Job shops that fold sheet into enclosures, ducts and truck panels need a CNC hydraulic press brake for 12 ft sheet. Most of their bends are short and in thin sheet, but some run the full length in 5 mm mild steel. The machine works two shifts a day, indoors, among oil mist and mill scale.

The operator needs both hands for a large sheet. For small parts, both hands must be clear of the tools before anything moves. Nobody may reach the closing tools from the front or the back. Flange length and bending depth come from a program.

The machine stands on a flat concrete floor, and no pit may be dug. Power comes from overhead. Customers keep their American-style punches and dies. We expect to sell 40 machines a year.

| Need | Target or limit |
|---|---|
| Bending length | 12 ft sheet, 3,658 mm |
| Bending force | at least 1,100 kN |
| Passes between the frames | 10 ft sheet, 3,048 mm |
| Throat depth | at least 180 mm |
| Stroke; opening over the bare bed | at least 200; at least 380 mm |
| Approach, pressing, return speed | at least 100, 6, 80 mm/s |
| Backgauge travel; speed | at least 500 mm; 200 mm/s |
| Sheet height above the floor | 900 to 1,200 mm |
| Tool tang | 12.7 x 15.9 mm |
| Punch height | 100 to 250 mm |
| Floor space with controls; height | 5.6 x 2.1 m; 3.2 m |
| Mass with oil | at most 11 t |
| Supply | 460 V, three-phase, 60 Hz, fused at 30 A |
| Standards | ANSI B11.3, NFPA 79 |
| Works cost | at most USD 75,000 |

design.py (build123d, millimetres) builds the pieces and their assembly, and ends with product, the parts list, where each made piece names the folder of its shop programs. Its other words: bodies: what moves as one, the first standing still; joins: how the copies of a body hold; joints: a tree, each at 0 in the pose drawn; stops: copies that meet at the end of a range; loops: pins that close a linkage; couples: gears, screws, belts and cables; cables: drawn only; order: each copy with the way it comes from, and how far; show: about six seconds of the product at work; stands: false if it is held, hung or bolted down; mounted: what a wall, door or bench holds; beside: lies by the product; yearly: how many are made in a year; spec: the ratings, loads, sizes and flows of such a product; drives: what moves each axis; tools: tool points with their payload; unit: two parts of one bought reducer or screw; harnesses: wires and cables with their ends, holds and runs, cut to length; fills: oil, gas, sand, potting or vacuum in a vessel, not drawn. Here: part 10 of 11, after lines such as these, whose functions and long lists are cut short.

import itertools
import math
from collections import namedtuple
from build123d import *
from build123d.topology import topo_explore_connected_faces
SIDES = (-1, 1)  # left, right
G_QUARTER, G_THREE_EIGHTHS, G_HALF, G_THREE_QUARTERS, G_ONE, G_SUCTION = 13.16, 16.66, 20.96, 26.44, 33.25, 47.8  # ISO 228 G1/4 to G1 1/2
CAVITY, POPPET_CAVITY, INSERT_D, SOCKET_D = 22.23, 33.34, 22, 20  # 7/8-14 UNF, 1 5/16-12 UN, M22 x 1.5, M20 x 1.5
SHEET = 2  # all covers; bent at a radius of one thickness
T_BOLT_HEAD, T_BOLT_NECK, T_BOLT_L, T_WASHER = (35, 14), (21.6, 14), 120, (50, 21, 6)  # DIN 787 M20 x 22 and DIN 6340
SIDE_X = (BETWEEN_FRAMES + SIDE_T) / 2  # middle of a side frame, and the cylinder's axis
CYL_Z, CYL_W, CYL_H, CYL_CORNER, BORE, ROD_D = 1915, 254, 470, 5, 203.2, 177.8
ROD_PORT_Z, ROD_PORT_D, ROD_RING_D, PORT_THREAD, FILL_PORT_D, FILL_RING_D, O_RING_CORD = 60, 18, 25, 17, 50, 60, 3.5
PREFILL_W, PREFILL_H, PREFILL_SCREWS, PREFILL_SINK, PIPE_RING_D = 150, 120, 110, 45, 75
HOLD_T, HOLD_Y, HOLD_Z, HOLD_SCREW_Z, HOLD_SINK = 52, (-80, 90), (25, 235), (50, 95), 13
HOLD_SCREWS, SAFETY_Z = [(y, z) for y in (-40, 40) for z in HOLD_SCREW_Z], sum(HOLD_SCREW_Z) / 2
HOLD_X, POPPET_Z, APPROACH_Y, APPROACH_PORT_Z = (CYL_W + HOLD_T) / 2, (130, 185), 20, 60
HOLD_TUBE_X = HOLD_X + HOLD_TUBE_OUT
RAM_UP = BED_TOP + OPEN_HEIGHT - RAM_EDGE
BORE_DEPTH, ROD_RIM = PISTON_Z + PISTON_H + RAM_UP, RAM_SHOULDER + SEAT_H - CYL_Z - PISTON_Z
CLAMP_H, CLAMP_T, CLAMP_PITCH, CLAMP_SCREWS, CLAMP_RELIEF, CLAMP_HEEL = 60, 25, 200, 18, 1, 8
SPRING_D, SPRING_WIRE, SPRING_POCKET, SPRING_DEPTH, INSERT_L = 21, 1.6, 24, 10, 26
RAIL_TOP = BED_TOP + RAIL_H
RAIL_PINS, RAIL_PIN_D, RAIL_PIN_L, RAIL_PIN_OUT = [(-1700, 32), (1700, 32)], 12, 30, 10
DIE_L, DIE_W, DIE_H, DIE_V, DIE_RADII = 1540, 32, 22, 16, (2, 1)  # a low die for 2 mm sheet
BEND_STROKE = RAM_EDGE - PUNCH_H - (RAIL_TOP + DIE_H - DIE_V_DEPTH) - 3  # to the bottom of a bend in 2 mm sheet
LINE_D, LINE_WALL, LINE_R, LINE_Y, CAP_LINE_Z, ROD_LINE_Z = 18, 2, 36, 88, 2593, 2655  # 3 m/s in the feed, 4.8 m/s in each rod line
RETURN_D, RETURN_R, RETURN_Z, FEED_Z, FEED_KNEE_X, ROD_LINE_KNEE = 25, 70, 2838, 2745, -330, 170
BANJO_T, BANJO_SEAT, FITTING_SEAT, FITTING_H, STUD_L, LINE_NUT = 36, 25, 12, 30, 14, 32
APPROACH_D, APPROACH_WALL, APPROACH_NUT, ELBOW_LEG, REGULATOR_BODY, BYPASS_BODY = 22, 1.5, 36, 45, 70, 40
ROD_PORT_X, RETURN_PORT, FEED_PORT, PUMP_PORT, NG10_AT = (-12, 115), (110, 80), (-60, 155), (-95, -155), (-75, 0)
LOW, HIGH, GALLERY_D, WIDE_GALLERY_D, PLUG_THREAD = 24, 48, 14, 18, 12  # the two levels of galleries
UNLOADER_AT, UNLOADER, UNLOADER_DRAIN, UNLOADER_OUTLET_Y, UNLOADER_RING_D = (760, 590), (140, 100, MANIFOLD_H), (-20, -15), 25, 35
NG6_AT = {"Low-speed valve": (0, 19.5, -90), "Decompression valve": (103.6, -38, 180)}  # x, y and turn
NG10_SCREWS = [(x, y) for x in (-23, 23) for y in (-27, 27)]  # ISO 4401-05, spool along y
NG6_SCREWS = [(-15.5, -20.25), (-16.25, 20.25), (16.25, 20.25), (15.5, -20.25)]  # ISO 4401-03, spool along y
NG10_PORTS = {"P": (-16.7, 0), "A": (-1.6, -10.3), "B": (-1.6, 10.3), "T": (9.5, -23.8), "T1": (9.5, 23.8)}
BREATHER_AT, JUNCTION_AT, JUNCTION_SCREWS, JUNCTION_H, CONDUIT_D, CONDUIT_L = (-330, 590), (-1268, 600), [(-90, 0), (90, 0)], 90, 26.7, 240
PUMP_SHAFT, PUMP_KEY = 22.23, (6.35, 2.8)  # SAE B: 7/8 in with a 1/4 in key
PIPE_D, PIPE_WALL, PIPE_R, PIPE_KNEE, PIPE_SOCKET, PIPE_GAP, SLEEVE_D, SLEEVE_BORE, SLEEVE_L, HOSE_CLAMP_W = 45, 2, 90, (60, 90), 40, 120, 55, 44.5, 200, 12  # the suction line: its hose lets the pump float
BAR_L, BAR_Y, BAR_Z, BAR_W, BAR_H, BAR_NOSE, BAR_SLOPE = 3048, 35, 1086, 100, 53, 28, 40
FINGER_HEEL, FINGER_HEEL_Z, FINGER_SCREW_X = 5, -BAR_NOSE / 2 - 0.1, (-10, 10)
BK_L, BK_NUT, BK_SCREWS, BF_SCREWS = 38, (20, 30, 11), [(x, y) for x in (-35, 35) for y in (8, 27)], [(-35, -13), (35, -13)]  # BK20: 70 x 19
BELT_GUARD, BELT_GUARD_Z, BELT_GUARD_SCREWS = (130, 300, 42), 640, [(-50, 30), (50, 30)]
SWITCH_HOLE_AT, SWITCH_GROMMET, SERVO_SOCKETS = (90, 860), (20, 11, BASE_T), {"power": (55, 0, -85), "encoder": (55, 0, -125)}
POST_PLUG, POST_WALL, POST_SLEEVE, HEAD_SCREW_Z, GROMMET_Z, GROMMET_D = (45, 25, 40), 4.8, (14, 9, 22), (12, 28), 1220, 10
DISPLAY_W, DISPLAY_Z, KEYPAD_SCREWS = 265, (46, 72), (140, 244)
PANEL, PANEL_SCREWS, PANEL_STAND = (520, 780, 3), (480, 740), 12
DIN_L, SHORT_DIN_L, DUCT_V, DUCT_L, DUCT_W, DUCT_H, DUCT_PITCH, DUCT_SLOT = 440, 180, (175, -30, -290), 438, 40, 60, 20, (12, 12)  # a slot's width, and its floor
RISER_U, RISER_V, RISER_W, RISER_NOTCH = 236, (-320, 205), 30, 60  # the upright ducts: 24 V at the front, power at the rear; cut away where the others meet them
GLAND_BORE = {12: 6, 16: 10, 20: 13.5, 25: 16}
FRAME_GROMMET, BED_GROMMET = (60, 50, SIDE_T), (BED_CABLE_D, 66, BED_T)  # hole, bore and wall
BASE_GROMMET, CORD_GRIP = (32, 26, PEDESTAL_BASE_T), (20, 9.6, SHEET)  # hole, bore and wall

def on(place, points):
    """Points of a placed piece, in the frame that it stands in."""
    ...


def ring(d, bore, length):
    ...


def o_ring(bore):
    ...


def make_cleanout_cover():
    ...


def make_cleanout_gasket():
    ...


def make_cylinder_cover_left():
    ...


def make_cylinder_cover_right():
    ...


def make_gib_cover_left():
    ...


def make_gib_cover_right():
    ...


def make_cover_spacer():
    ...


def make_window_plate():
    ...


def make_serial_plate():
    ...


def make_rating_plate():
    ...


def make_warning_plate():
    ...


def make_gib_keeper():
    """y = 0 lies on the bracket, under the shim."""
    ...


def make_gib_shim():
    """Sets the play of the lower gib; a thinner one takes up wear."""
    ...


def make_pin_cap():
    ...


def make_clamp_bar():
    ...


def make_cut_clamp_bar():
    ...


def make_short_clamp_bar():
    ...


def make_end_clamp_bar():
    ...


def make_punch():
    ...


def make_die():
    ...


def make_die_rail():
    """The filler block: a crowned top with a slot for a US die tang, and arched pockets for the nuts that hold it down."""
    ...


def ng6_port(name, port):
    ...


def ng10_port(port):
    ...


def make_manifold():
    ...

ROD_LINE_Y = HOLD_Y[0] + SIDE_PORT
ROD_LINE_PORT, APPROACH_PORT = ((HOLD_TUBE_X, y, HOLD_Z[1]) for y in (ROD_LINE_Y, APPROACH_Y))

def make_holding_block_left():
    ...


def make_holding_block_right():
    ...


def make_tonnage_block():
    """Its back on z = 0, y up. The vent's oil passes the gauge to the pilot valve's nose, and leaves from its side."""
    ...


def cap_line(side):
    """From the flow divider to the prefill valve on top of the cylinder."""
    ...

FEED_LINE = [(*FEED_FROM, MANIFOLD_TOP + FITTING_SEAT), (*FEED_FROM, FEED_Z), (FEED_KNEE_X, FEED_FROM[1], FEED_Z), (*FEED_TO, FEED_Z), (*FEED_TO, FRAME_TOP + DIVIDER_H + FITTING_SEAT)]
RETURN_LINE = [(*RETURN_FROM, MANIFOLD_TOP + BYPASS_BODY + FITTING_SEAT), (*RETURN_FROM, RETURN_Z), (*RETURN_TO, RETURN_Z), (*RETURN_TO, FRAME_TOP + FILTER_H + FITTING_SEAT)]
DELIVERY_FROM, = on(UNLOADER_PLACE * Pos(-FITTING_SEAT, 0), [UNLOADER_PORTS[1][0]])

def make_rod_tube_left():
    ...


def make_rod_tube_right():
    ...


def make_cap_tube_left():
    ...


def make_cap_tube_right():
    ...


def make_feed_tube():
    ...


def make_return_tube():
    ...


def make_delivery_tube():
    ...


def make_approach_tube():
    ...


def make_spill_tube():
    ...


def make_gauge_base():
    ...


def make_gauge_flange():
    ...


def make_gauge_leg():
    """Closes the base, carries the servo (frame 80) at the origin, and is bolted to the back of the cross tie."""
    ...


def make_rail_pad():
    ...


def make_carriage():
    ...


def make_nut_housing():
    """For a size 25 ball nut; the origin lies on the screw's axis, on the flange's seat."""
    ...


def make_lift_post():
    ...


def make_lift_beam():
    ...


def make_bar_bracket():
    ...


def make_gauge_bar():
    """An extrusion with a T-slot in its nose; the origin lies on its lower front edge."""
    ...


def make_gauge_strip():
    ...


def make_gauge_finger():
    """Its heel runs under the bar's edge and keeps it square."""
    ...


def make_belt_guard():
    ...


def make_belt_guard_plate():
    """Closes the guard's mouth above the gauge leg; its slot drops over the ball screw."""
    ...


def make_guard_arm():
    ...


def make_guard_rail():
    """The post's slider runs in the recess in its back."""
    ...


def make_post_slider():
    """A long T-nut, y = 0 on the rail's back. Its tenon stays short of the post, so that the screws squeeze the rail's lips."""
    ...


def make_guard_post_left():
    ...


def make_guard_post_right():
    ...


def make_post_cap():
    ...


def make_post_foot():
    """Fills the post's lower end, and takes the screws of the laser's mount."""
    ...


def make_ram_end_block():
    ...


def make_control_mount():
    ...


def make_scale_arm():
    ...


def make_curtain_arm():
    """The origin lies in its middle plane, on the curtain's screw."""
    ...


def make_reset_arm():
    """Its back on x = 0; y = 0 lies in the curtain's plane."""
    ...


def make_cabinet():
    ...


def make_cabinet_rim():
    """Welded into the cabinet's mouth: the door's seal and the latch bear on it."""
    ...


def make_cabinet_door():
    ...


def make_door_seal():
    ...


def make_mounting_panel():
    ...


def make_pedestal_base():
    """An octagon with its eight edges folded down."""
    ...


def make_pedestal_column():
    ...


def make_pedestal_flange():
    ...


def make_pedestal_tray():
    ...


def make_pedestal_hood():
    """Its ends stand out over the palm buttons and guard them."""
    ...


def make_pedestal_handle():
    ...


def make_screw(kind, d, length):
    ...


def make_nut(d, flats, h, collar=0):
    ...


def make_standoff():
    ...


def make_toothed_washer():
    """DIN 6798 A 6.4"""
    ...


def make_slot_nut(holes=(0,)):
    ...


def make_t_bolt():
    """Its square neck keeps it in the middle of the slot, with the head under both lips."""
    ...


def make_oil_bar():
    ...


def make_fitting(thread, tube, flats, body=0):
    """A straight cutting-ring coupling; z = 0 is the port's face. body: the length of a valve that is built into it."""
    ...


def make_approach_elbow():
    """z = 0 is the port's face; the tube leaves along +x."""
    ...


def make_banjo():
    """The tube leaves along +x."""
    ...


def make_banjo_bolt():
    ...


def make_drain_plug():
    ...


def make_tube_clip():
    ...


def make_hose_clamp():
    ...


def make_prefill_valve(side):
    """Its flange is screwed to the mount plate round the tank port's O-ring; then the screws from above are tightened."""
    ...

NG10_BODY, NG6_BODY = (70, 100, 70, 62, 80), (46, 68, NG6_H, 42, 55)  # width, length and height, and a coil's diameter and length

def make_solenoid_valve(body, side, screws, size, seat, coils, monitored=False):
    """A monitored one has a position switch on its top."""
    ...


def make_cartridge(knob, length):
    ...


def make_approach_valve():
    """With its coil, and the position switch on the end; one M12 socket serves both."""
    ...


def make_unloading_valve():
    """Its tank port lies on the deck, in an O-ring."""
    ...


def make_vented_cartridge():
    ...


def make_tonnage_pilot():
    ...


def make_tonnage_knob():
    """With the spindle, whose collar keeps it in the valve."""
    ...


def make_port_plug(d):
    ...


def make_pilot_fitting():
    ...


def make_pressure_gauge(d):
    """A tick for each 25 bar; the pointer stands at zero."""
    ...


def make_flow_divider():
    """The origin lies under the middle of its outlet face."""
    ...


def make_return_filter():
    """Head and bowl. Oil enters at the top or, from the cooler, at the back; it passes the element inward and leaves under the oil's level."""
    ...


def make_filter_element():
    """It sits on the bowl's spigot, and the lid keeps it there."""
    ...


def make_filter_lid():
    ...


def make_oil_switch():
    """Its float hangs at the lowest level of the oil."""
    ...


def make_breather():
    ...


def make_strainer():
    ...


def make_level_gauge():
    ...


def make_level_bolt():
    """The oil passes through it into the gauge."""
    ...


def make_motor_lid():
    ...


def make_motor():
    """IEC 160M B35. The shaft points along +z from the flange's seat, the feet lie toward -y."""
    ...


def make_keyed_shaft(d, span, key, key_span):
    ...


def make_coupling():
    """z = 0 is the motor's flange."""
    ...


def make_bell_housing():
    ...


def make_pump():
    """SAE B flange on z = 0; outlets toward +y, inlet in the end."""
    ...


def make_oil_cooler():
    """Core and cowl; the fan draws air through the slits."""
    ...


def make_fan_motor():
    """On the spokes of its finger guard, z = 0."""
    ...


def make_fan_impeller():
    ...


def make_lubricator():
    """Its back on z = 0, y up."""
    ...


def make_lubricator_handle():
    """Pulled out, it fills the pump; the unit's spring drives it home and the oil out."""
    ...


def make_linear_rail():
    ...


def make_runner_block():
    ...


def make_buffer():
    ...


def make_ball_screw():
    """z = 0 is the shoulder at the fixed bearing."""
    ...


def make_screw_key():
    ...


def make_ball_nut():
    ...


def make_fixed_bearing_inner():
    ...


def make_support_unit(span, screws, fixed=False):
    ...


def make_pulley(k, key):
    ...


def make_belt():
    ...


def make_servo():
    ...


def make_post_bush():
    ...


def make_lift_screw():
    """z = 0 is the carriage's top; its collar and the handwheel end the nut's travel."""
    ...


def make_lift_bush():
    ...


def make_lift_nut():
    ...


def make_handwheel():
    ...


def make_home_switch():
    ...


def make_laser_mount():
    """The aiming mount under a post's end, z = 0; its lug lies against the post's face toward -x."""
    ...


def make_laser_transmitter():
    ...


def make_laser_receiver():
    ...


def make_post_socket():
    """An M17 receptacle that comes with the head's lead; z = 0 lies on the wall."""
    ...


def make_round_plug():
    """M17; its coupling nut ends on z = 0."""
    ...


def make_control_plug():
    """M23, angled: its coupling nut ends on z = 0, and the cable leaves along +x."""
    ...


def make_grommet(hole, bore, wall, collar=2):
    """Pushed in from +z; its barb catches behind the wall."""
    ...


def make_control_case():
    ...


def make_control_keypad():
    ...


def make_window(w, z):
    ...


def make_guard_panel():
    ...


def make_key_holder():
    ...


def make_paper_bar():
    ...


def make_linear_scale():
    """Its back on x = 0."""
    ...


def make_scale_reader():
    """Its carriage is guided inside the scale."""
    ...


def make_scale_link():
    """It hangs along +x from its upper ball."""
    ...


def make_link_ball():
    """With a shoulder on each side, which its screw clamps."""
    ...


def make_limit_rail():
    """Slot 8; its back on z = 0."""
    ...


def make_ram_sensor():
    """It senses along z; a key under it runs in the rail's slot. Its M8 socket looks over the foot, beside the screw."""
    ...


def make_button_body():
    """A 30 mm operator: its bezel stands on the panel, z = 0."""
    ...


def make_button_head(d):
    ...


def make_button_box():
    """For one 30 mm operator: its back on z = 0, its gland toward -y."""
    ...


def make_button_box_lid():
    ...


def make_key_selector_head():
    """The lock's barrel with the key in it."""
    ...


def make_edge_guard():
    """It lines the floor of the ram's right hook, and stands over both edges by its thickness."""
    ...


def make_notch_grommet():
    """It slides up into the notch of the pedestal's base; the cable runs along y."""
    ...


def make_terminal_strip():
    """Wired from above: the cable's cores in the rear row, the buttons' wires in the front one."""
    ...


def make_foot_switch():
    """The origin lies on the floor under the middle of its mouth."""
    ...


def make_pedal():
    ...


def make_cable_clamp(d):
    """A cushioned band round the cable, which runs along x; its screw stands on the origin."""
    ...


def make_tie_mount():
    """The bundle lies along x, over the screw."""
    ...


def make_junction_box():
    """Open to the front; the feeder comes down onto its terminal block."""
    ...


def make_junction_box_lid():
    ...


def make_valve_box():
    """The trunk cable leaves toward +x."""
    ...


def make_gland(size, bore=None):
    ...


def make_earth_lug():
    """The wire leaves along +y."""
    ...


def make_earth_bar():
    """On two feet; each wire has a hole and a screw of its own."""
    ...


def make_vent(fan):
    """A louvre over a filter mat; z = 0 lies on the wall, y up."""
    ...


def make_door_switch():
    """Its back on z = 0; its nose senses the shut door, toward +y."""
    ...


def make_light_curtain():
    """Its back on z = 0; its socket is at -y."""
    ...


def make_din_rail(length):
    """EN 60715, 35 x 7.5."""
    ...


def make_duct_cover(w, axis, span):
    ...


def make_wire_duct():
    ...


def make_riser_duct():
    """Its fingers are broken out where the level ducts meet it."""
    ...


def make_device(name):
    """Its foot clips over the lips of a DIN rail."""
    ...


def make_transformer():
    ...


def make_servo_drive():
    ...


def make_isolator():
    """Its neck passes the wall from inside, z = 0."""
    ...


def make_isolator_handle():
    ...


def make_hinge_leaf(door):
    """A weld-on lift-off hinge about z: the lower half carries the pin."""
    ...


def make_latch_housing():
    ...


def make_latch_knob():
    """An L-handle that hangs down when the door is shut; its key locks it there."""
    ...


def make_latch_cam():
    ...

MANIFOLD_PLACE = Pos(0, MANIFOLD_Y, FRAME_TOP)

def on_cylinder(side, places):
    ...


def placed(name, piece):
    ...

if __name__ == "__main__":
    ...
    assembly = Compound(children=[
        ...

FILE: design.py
        *placed("Pin cap", make_pin_cap()),  # Pin cap
        *placed("Hex bolt M10x20", make_screw("Hex bolt", 10, 20)),  # Hex bolt M10x20
        *placed("Gib shim", make_gib_shim()),  # Gib shim
        *placed("Gib keeper", make_gib_keeper()),  # Gib keeper
        *placed("Hex bolt M16x90", make_screw("Hex bolt", 16, 90)),  # Hex bolt M16x90
        *placed("Strainer", make_strainer()),  # Strainer
        *placed("Drain plug", make_drain_plug()),  # Drain plug
        *placed("Level gauge", make_level_gauge()),  # Level gauge
        *placed("Level bolt", make_level_bolt()),  # Level bolt
        *placed("Cleanout gasket", make_cleanout_gasket()),  # Cleanout gasket
        *placed("Cleanout cover", make_cleanout_cover()),  # Cleanout cover
        *placed("Hex bolt M8x20", make_screw("Hex bolt", 8, 20)),  # Hex bolt M8x20
        *placed("Breather", make_breather()),  # Breather
        *placed("Return filter", make_return_filter()),  # Return filter
        *placed("Cap screw M8x20", make_screw("Cap screw", 8, 20)),  # Cap screw M8x20
        *placed("Filter element", make_filter_element()),  # Filter element
        *placed("Filter lid", make_filter_lid()),  # Filter lid
        *placed("Tube fitting", make_fitting(G_HALF, LINE_D, LINE_NUT)),  # Tube fitting
        *placed("Oil switch", make_oil_switch()),  # Oil switch
        *placed("Motor", make_motor()),  # Motor
        *placed("Motor shaft", make_keyed_shaft(42, (-60, 110), (12, 3), (20, 105))),  # Motor shaft
        *placed("Coupling", make_coupling()),  # Coupling
        *placed("Bell housing", make_bell_housing()),  # Bell housing
        *placed("Hex bolt M16x35", make_screw("Hex bolt", 16, 35)),  # Hex bolt M16x35
        *placed("Pump", make_pump()),  # Pump
        *placed("Pump shaft", make_keyed_shaft(PUMP_SHAFT, (-41, 40), PUMP_KEY, (-39, -14))),  # Pump shaft
        *placed("Hex bolt M12x35", make_screw("Hex bolt", 12, 35)),  # Hex bolt M12x35
        *placed("Suction sleeve", ring(SLEEVE_D, SLEEVE_BORE, SLEEVE_L)),  # Suction sleeve
        *placed("Hose clamp", make_hose_clamp()),  # Hose clamp
        *placed("Washer M12", ring(24, 13, 2.5)),  # Washer M12
        *placed("Oil cooler", make_oil_cooler()),  # Oil cooler
        *placed("Cap screw M8x16", make_screw("Cap screw", 8, 16)),  # Cap screw M8x16
        *placed("Fan motor", make_fan_motor()),  # Fan motor
        *placed("Fan impeller", make_fan_impeller()),  # Fan impeller
        *placed("Cap screw M6x16", make_screw("Cap screw", 6, 16)),  # Cap screw M6x16
        *placed("Lubricator", make_lubricator()),  # Lubricator
        *placed("Lubricator handle", make_lubricator_handle()),  # Lubricator handle
        *placed("Oil bar", make_oil_bar()),  # Oil bar
        *placed("Cap screw M6x25", make_screw("Cap screw", 6, 25)),  # Cap screw M6x25
        *placed("Manifold", make_manifold()),  # Manifold
        *placed("Large port plug", make_port_plug(G_THREE_EIGHTHS)),  # Large port plug
        *placed("Wide port plug", make_port_plug(G_HALF)),  # Wide port plug
        *placed("Small port plug", make_port_plug(G_QUARTER)),  # Small port plug
        *placed("Pilot fitting", make_pilot_fitting()),  # Pilot fitting
        *placed("Pressure gauge", make_pressure_gauge(40)),  # Pressure gauge
        *placed("Relief valve", make_cartridge(18, 40)),  # Relief valve
        *placed("Tonnage valve", make_vented_cartridge()),  # Tonnage valve
        *placed("Tonnage block", make_tonnage_block()),  # Tonnage block
        *placed("Tonnage pilot", make_tonnage_pilot()),  # Tonnage pilot
        *placed("Tonnage knob", make_tonnage_knob()),  # Tonnage knob
        *placed("Tonnage gauge", make_pressure_gauge(63)),  # Tonnage gauge
        *placed("Counterbalance valve", make_cartridge(24, 40)),  # Counterbalance valve
        *placed("Safety valve", make_cartridge(20, 40)),  # Safety valve
        *placed("Cap screw M10x80", make_screw("Cap screw", 10, 80)),  # Cap screw M10x80
        *placed("Directional valve", make_solenoid_valve(NG10_BODY, 1, NG10_SCREWS, 6, 30, SIDES, True)),  # Directional valve
        *placed("Cap screw M6x40", make_screw("Cap screw", 6, 40)),  # Cap screw M6x40
        *placed("Low-speed valve", make_solenoid_valve(NG6_BODY, -1, NG6_SCREWS, 5, 42, [1])),  # Low-speed valve
        *placed("Cap screw M5x50", make_screw("Cap screw", 5, 50)),  # Cap screw M5x50
        *placed("Decompression valve", make_solenoid_valve(NG6_BODY, -1, NG6_SCREWS, 5, 42, [1], True)),  # Decompression valve
        *placed("Flow divider", make_flow_divider()),  # Flow divider
        *placed("Feed tube", make_feed_tube()),  # Feed tube
        *placed("Return fitting", make_fitting(G_ONE, RETURN_D, 41)),  # Return fitting
        *placed("Bypass check", make_fitting(G_ONE, RETURN_D, 41, BYPASS_BODY)),  # Bypass check
        *placed("Return tube", make_return_tube()),  # Return tube
        *placed("Spill tube", make_spill_tube()),  # Spill tube
        *placed("Unloading valve", make_unloading_valve()),  # Unloading valve
        *placed("Holding block left", make_holding_block_left()),  # Holding block left
        *placed("Holding block right", make_holding_block_right()),  # Holding block right
        *placed("Approach valve", make_approach_valve()),  # Approach valve
        *placed("Cap screw M10x55", make_screw("Cap screw", 10, 55)),  # Cap screw M10x55
        *placed("Rod port O-ring", o_ring(ROD_RING_D)),  # Rod port O-ring
        *placed("Flow regulator", make_fitting(G_THREE_QUARTERS, APPROACH_D, APPROACH_NUT, REGULATOR_BODY)),  # Flow regulator
        *placed("Approach elbow", make_approach_elbow()),  # Approach elbow
        *placed("Approach tube", make_approach_tube()),  # Approach tube
        *placed("Outlet O-ring", o_ring(UNLOADER_RING_D)),  # Outlet O-ring
        *placed("Delivery tube", make_delivery_tube()),  # Delivery tube
        *placed("Port O-ring", o_ring(FILL_RING_D)),  # Port O-ring
        *placed("Prefill valve left", make_prefill_valve(-1)),  # Prefill valve left
        *placed("Pipe O-ring", o_ring(PIPE_RING_D)),  # Pipe O-ring
        *placed("Cap screw M8x45", make_screw("Cap screw", 8, 45)),  # Cap screw M8x45
        *placed("Cap tube left", make_cap_tube_left()),  # Cap tube left
        *placed("Banjo", make_banjo()),  # Banjo
        *placed("Banjo bolt", make_banjo_bolt()),  # Banjo bolt
        *placed("Prefill valve right", make_prefill_valve(1)),  # Prefill valve right
        *placed("Cap tube right", make_cap_tube_right()),  # Cap tube right
        *placed("Rod tube left", make_rod_tube_left()),  # Rod tube left
        *placed("Rod tube right", make_rod_tube_right()),  # Rod tube right
        *placed("Tube clip", make_tube_clip()),  # Tube clip
        *placed("Button screw M6x10", make_screw("Button screw", 6, 10)),  # Button screw M6x10
        *placed("T-bolt", make_t_bolt()),  # T-bolt
        *placed("Die rail", make_die_rail()),  # Die rail
        *placed("Rail dowel", ring(RAIL_PIN_D, 0, RAIL_PIN_L)),  # Rail dowel
        *placed("T-bolt washer", ring(*T_WASHER)),  # T-bolt washer
        *placed("Washer M16", ring(30, 17, 3)),  # Washer M16
        *placed("Nut M20", make_nut(20, 30, 18)),  # Nut M20
        *placed("Die", make_die()),  # Die
        *placed("Set screw M10x20", make_screw("Set screw", 10, 20)),  # Set screw M10x20
        *placed("Clamp insert", ring(INSERT_D, 16, INSERT_L)),  # Clamp insert
        *placed("Clamp spring", ring(SPRING_D, SPRING_D - 2 * SPRING_WIRE, SPRING_DEPTH + CLAMP_RELIEF)),  # Clamp spring
        *placed("Punch", make_punch()),  # Punch
        *placed("Clamp bar", make_clamp_bar()),  # Clamp bar
        *placed("Cut clamp bar", make_cut_clamp_bar()),  # Cut clamp bar
        *placed("Short clamp bar", make_short_clamp_bar()),  # Short clamp bar
        *placed("End clamp bar", make_end_clamp_bar()),  # End clamp bar
        *placed("Cap screw M16x60", make_screw("Cap screw", 16, 60)),  # Cap screw M16x60
        *placed("Gauge base", make_gauge_base()),  # Gauge base
        *placed("Gauge flange", make_gauge_flange()),  # Gauge flange
        *placed("Gauge leg", make_gauge_leg()),  # Gauge leg
        *placed("Rail pad", make_rail_pad()),  # Rail pad
        *placed("Linear rail", make_linear_rail()),  # Linear rail
        *placed("Runner block", make_runner_block()),  # Runner block
        *placed("Buffer", make_buffer()),  # Buffer
        *placed("Cap screw M8x30", make_screw("Cap screw", 8, 30)),  # Cap screw M8x30
        *placed("Home switch", make_home_switch()),  # Home switch
        *placed("Ball screw", make_ball_screw()),  # Ball screw
        *placed("Ball nut", make_ball_nut()),  # Ball nut
        *placed("Nut housing", make_nut_housing()),  # Nut housing
        *placed("Cap screw M6x20", make_screw("Cap screw", 6, 20)),  # Cap screw M6x20
        *placed("Floating bearing", make_support_unit((-26, -1), BF_SCREWS)),  # Floating bearing
        *placed("Fixed bearing", make_support_unit((1, BK_L - 1), BK_SCREWS, fixed=True)),  # Fixed bearing
        *placed("Fixed bearing inner", make_fixed_bearing_inner()),  # Fixed bearing inner
        *placed("Bearing nut", make_nut(*BK_NUT)),  # Bearing nut
        *placed("Cap screw M8x60", make_screw("Cap screw", 8, 60)),  # Cap screw M8x60
        *placed("Servo", make_servo()),  # Servo
        *placed("Servo shaft", make_keyed_shaft(19, (-30, 40), (6, 2.5), (14, 38))),  # Servo shaft
        *placed("Cap screw M6x30", make_screw("Cap screw", 6, 30)),  # Cap screw M6x30
        *placed("Washer M6", ring(12, 6.4, 1.6)),  # Washer M6
        *placed("Nut M6", make_nut(6, 10, 5.2)),  # Nut M6
        *placed("Screw key", make_screw_key()),  # Screw key
        *placed("Motor pulley", make_pulley(0, (6, 2.8))),  # Motor pulley
        *placed("Set screw M5x6", make_screw("Set screw", 5, 6)),  # Set screw M5x6
        *placed("Screw pulley", make_pulley(1, (5, 2.3))),  # Screw pulley
        *placed("Belt", make_belt()),  # Belt
        *placed("Guard spacer", ring(10, 5.3, BELT_GUARD[2] - SHEET)),  # Guard spacer
        *placed("Belt guard", make_belt_guard()),  # Belt guard
        *placed("Belt guard plate", make_belt_guard_plate()),  # Belt guard plate
        *placed("Carriage", make_carriage()),  # Carriage
        *placed("Lift bush", make_lift_bush()),  # Lift bush
        *placed("Post bush", make_post_bush()),  # Post bush
        *placed("Lift screw", make_lift_screw()),  # Lift screw
        *placed("Lock nut M12", make_nut(12, 18, 14.4)),  # Lock nut M12
        *placed("Lift beam", make_lift_beam()),  # Lift beam
        *placed("Lift post", make_lift_post()),  # Lift post
        *placed("Set screw M8x10", make_screw("Set screw", 8, 10)),  # Set screw M8x10
        *placed("Lift nut", make_lift_nut()),  # Lift nut
        *placed("Handwheel", make_handwheel()),  # Handwheel
        *placed("Bar bracket", make_bar_bracket()),  # Bar bracket
        *placed("Gauge bar", make_gauge_bar()),  # Gauge bar
        *placed("Slot nut", make_slot_nut()),  # Slot nut
        *placed("Double slot nut", make_slot_nut(FINGER_SCREW_X)),  # Double slot nut
        *placed("Gauge strip", make_gauge_strip()),  # Gauge strip
        *placed("Gauge finger", make_gauge_finger()),  # Gauge finger
        *placed("Hex bolt M16x45", make_screw("Hex bolt", 16, 45)),  # Hex bolt M16x45
        *placed("Hex bolt M10x25", make_screw("Hex bolt", 10, 25)),  # Hex bolt M10x25
        *placed("Cabinet", make_cabinet()),  # Cabinet
        *placed("Cabinet rim", make_cabinet_rim()),  # Cabinet rim
        *placed("Hinge pin half", make_hinge_leaf(False)),  # Hinge pin half
        *placed("Toothed washer", make_toothed_washer()),  # Toothed washer
        *placed("Earth lug", make_earth_lug()),  # Earth lug
        *placed("Door switch", make_door_switch()),  # Door switch
        *placed("Button screw M5x8", make_screw("Button screw", 5, 8)),  # Button screw M5x8
        *placed("Cap screw M10x20", make_screw("Cap screw", 10, 20)),  # Cap screw M10x20
        *placed("Panel spacer", ring(20, 9, PANEL_STAND)),  # Panel spacer
        *placed("Mounting panel", make_mounting_panel()),  # Mounting panel
        *placed("DIN rail", make_din_rail(DIN_L)),  # DIN rail
        *placed("Short DIN rail", make_din_rail(SHORT_DIN_L)),  # Short DIN rail
        *placed("Riser duct", make_riser_duct()),  # Riser duct
        *placed("Wire duct", make_wire_duct()),  # Wire duct
        *placed("Transformer", make_transformer()),  # Transformer
        *placed("Servo drive", make_servo_drive()),  # Servo drive
        *placed("Fuse holder", make_device("Fuse holder")),  # Fuse holder
        *placed("Contactor", make_device("Contactor")),  # Contactor
        *placed("Breaker", make_device("Breaker")),  # Breaker
        *placed("Control fuses", make_device("Control fuses")),  # Control fuses
        *placed("Power supply", make_device("Power supply")),  # Power supply
        *placed("PLC", make_device("PLC")),  # PLC
        *placed("Stroke controller", make_device("Stroke controller")),  # Stroke controller
        *placed("Safety relay", make_device("Safety relay")),  # Safety relay
        *placed("Guard controller", make_device("Guard controller")),  # Guard controller
        *placed("Upper terminals", make_device("Upper terminals")),  # Upper terminals
        *placed("Lower terminals", make_device("Lower terminals")),  # Lower terminals
        *placed("Power terminals", make_device("Power terminals")),  # Power terminals
        *placed("Fuse terminals", make_device("Fuse terminals")),  # Fuse terminals
        *placed("Earth bar", make_earth_bar()),  # Earth bar
        *placed("Button screw M5x16", make_screw("Button screw", 5, 16)),  # Button screw M5x16
        *placed("Duct cover", make_duct_cover(DUCT_W, "X", DUCT_L)),  # Duct cover
        *placed("Riser cover", make_duct_cover(RISER_W, "Y", RISER_V)),  # Riser cover
        *placed("Gland M16", make_gland(16)),  # Gland M16
        *placed("Gland nut M16", make_nut(16, 22, 5)),  # Gland nut M16
        *placed("Gland M25", make_gland(25)),  # Gland M25
        *placed("Gland nut M25", make_nut(25, 30, 5)),  # Gland nut M25
        *placed("Gland M12", make_gland(12)),  # Gland M12
        *placed("Gland nut M12", make_nut(12, 17, 5)),  # Gland nut M12
        *placed("Gland M20", make_gland(20)),  # Gland M20
        *placed("Gland nut M20", make_nut(20, 26, 5)),  # Gland nut M20
        *placed("Reducing gland M20", make_gland(20, GLAND_BORE[16])),  # Reducing gland M20
        *placed("Isolator", make_isolator()),  # Isolator
        *placed("Panel nut", make_nut(22, 27, 5)),  # Panel nut
        *placed("Isolator handle", make_isolator_handle()),  # Isolator handle
        *placed("Key selector", make_button_body()),  # Key selector
        *placed("Key selector head", make_key_selector_head()),  # Key selector head
        *placed("Button nut", make_nut(30, 36, 5)),  # Button nut
        *placed("Start button", make_button_body()),  # Start button
        *placed("Start button head", make_button_head(30)),  # Start button head
        *placed("Stop button", make_button_body()),  # Stop button
        *placed("Stop button head", make_button_head(50)),  # Stop button head
        *placed("Reset button", make_button_body()),  # Reset button
        *placed("Reset button head", make_button_head(30)),  # Reset button head
        *placed("Reset arm", make_reset_arm()),  # Reset arm
        *placed("Stop box", make_button_box()),  # Stop box
        *placed("Stop box lid", make_button_box_lid()),  # Stop box lid
        *placed("Reset box", make_button_box()),  # Reset box
        *placed("Reset box lid", make_button_box_lid()),  # Reset box lid
        *placed("Filter fan", make_vent(True)),  # Filter fan
        *placed("Hood screw", make_screw("Button screw", 4.2, 9.5)),  # Hood screw
        *placed("Outlet louvre", make_vent(False)),  # Outlet louvre
        *placed("Cabinet door", make_cabinet_door()),  # Cabinet door
        *placed("Hinge door half", make_hinge_leaf(True)),  # Hinge door half
        *placed("Door seal", make_door_seal()),  # Door seal
        *placed("Latch housing", make_latch_housing()),  # Latch housing
        *placed("Latch knob", make_latch_knob()),  # Latch knob
        *placed("Latch cam", make_latch_cam()),  # Latch cam
        *placed("Curtain arm", make_curtain_arm()),  # Curtain arm
        *placed("Curtain sender", make_light_curtain()),  # Curtain sender
        *placed("Curtain receiver", make_light_curtain()),  # Curtain receiver
        *placed("Junction box", make_junction_box()),  # Junction box
        *placed("Valve box", make_valve_box()),  # Valve box
        *placed("Supply conduit", ring(CONDUIT_D, 21, CONDUIT_L)),  # Supply conduit
        *placed("Cable clamp 5", make_cable_clamp(5)),  # Cable clamp 5
        *placed("Cable clamp 6", make_cable_clamp(6)),  # Cable clamp 6
        *placed("Cable clamp 10", make_cable_clamp(10)),  # Cable clamp 10
        *placed("Cable clamp 12", make_cable_clamp(12)),  # Cable clamp 12
        *placed("Cable clamp 16", make_cable_clamp(16)),  # Cable clamp 16
        *placed("Tie mount", make_tie_mount()),  # Tie mount
        *placed("Notch grommet", make_notch_grommet()),  # Notch grommet
        *placed("Edge guard", make_edge_guard()),  # Edge guard
        *placed("Frame grommet", make_grommet(*FRAME_GROMMET)),  # Frame grommet
        *placed("Bed grommet", make_grommet(*BED_GROMMET)),  # Bed grommet
        *placed("Gauge grommet", make_grommet(*SWITCH_GROMMET)),  # Gauge grommet
        *placed("Round plug", make_round_plug()),  # Round plug
        *placed("Control plug", make_control_plug()),  # Control plug
        *placed("Motor lid", make_motor_lid()),  # Motor lid
        *placed("Junction box lid", make_junction_box_lid()),  # Junction box lid
        *placed("Limit rail", make_limit_rail()),  # Limit rail
        *placed("Cap screw M6x12", make_screw("Cap screw", 6, 12)),  # Cap screw M6x12
        *placed("Ram sensor", make_ram_sensor()),  # Ram sensor
        *placed("Linear scale", make_linear_scale()),  # Linear scale
        *placed("Scale reader", make_scale_reader()),  # Scale reader
        *placed("Scale arm", make_scale_arm()),  # Scale arm
        *placed("Scale link", make_scale_link()),  # Scale link
        *placed("Scale link ball", make_link_ball()),  # Scale link ball
        *placed("Cap screw M5x25", make_screw("Cap screw", 5, 25)),  # Cap screw M5x25
        *placed("Cap screw M5x35", make_screw("Cap screw", 5, 35)),  # Cap screw M5x35
        *placed("Lock nut M5", make_nut(5, 8, 4.7, 1.5)),  # Lock nut M5
        *placed("Guard arm", make_guard_arm()),  # Guard arm
        *placed("Guard rail", make_guard_rail()),  # Guard rail
        *placed("Post slider", make_post_slider()),  # Post slider
        *placed("Cap screw M12x25", make_screw("Cap screw", 12, 25)),  # Cap screw M12x25
        *placed("Guard post left", make_guard_post_left()),  # Guard post left
        *placed("Post socket", make_post_socket()),  # Post socket
        *placed("Grommet", make_grommet(GROMMET_D, 6, POST_WALL)),  # Grommet
        *placed("Post cap", make_post_cap()),  # Post cap
        *placed("Post foot", make_post_foot()),  # Post foot
        *placed("Laser mount", make_laser_mount()),  # Laser mount
        *placed("Laser transmitter", make_laser_transmitter()),  # Laser transmitter
        *placed("Post sleeve", ring(*POST_SLEEVE)),  # Post sleeve
        *placed("Cap screw M8x40", make_screw("Cap screw", 8, 40)),  # Cap screw M8x40
        *placed("Ram end block", make_ram_end_block()),  # Ram end block
        *placed("Guard post right", make_guard_post_right()),  # Guard post right
        *placed("Laser receiver", make_laser_receiver()),  # Laser receiver
        *placed("Control mount", make_control_mount()),  # Control mount
        *placed("Control case", make_control_case()),  # Control case
        *placed("Control keypad", make_control_keypad()),  # Control keypad
        *placed("Control display", make_window(DISPLAY_W, DISPLAY_Z)),  # Control display
        *placed("Cap screw M8x100", make_screw("Cap screw", 8, 100)),  # Cap screw M8x100
        *placed("Guard panel", make_guard_panel()),  # Guard panel
        *placed("Guard display", make_window(96, (8, 32))),  # Guard display
        *placed("Cap screw M6x70", make_screw("Cap screw", 6, 70)),  # Cap screw M6x70
        *placed("Serial plate", make_serial_plate()),  # Serial plate
        *placed("Rating plate", make_rating_plate()),  # Rating plate
        *placed("Warning plate", make_warning_plate()),  # Warning plate
        *placed("Key holder", make_key_holder()),  # Key holder
        *placed("Magnet", ring(25, 0, 3)),  # Magnet
        *placed("Paper bar", make_paper_bar()),  # Paper bar
        *placed("Cover spacer", make_cover_spacer()),  # Cover spacer
        *placed("Gib cover left", make_gib_cover_left()),  # Gib cover left
        *placed("Cover standoff", make_standoff()),  # Cover standoff
        *placed("Cylinder cover left", make_cylinder_cover_left()),  # Cylinder cover left
        *placed("Window plate", make_window_plate()),  # Window plate
        *placed("Gib cover right", make_gib_cover_right()),  # Gib cover right
        *placed("Cylinder cover right", make_cylinder_cover_right()),  # Cylinder cover right
        *placed("Pedestal hood", make_pedestal_hood()),  # Pedestal hood
        *placed("Pedestal handle", make_pedestal_handle()),  # Pedestal handle
        *placed("Ram-up button", make_button_body()),  # Ram-up button
        *placed("Ram-up button head", make_button_head(30)),  # Ram-up button head
        *placed("Pedestal base", make_pedestal_base()),  # Pedestal base
        *placed("Pedestal column", make_pedestal_column()),  # Pedestal column
        *placed("Pedestal flange", make_pedestal_flange()),  # Pedestal flange
        *placed("Pedestal tray", make_pedestal_tray()),  # Pedestal tray
        *placed("Base grommet", make_grommet(*BASE_GROMMET)),  # Base grommet
        *placed("Cord grip", make_grommet(*CORD_GRIP, 14)),  # Cord grip
        *placed("Terminal strip", make_terminal_strip()),  # Terminal strip
        *placed("Palm button", make_button_body()),  # Palm button
        *placed("Palm button head", make_button_head(57)),  # Palm button head
        *placed("Foot switch", make_foot_switch()),  # Foot switch
        *placed("Pedal", make_pedal()),  # Pedal
    ])

RATED_FORCE, WORKING_BAR = 1245000, 200
# the oil's ways between the bought valves: bar, from, to
VALVE_MOUTH = {port: on(MANIFOLD_PLACE * Pos(0, 0, -5), [ng10_port(port)])[0] for port in NG10_PORTS}

OIL_WAYS = [
    (WORKING_BAR, on(MANIFOLD_PLACE, [(*PUMP_PORT, HIGH)])[0], VALVE_MOUTH["P"]),
    (WORKING_BAR, VALVE_MOUTH["B"], FEED_LINE[-1]),
    *[(WORKING_BAR, cap_line(s)[0], (s * SIDE_X, 0, CYL_Z + BORE_DEPTH + 10)) for s in SIDES],
    (WORKING_BAR, DELIVERY_FROM, VALVE_MOUTH["P"]),
    *[(WORKING_BAR, VALVE_MOUTH["A"], *on_cylinder(s, [(HOLD_TUBE_X, ROD_LINE_Y, POPPET_Z[0] + GALLERY_D)])) for s in SIDES],
    *[(WORKING_BAR, *on_cylinder(s, [(HOLD_X, HOLD_Y[0] / 2, POPPET_Z[0]), ((BORE + ROD_D) / 4, 0, ROD_PORT_Z)])) for s in SIDES],
    (3, VALVE_MOUTH["T"], RETURN_LINE[-1]),
]
# the narrow ones: to the low-speed and decompression valves, and to and from each rod end's safety valve
BLEED_WAYS = [
    *[(WORKING_BAR, VALVE_MOUTH["B"], *on(MANIFOLD_PLACE * Pos(0, 0, -5), [ng6_port(name, "P")])) for name in NG6_AT],
    *[(WORKING_BAR, *on_cylinder(s, [((BORE + ROD_D) / 4, 0, ROD_PORT_Z), (HOLD_X, HOLD_Y[0] / 2, SAFETY_Z)])) for s in SIDES],
    *[(WORKING_BAR, *on_cylinder(s, [(HOLD_X, ROD_LINE_Y, SAFETY_Z + GALLERY_D), ROD_LINE_PORT])) for s in SIDES],
]
# One bend: the gauge and a finger are set, the ram approaches, presses and returns.
CYCLE = [
    (1.6, {"gauge x": 400, "inner finger": -300}),
    (1.4, {"gauge x": 80, "gauge height": RAIL_TOP + DIE_H - BAR_Z - BAR_NOSE / 2}),
    (0.8, {"pedal": 10, "ram": BEND_STROKE - 8}),
    (1, {"ram": BEND_STROKE}),
    (1, {"pedal": 0, "ram": -RAM_UP}),
    (0.8, {"gauge x": 0, "gauge height": 0, "inner finger": 0}),
]

product = {
    "name": "CNC hydraulic press brake, 140 tons x 12 ft",
    "yearly": 40,
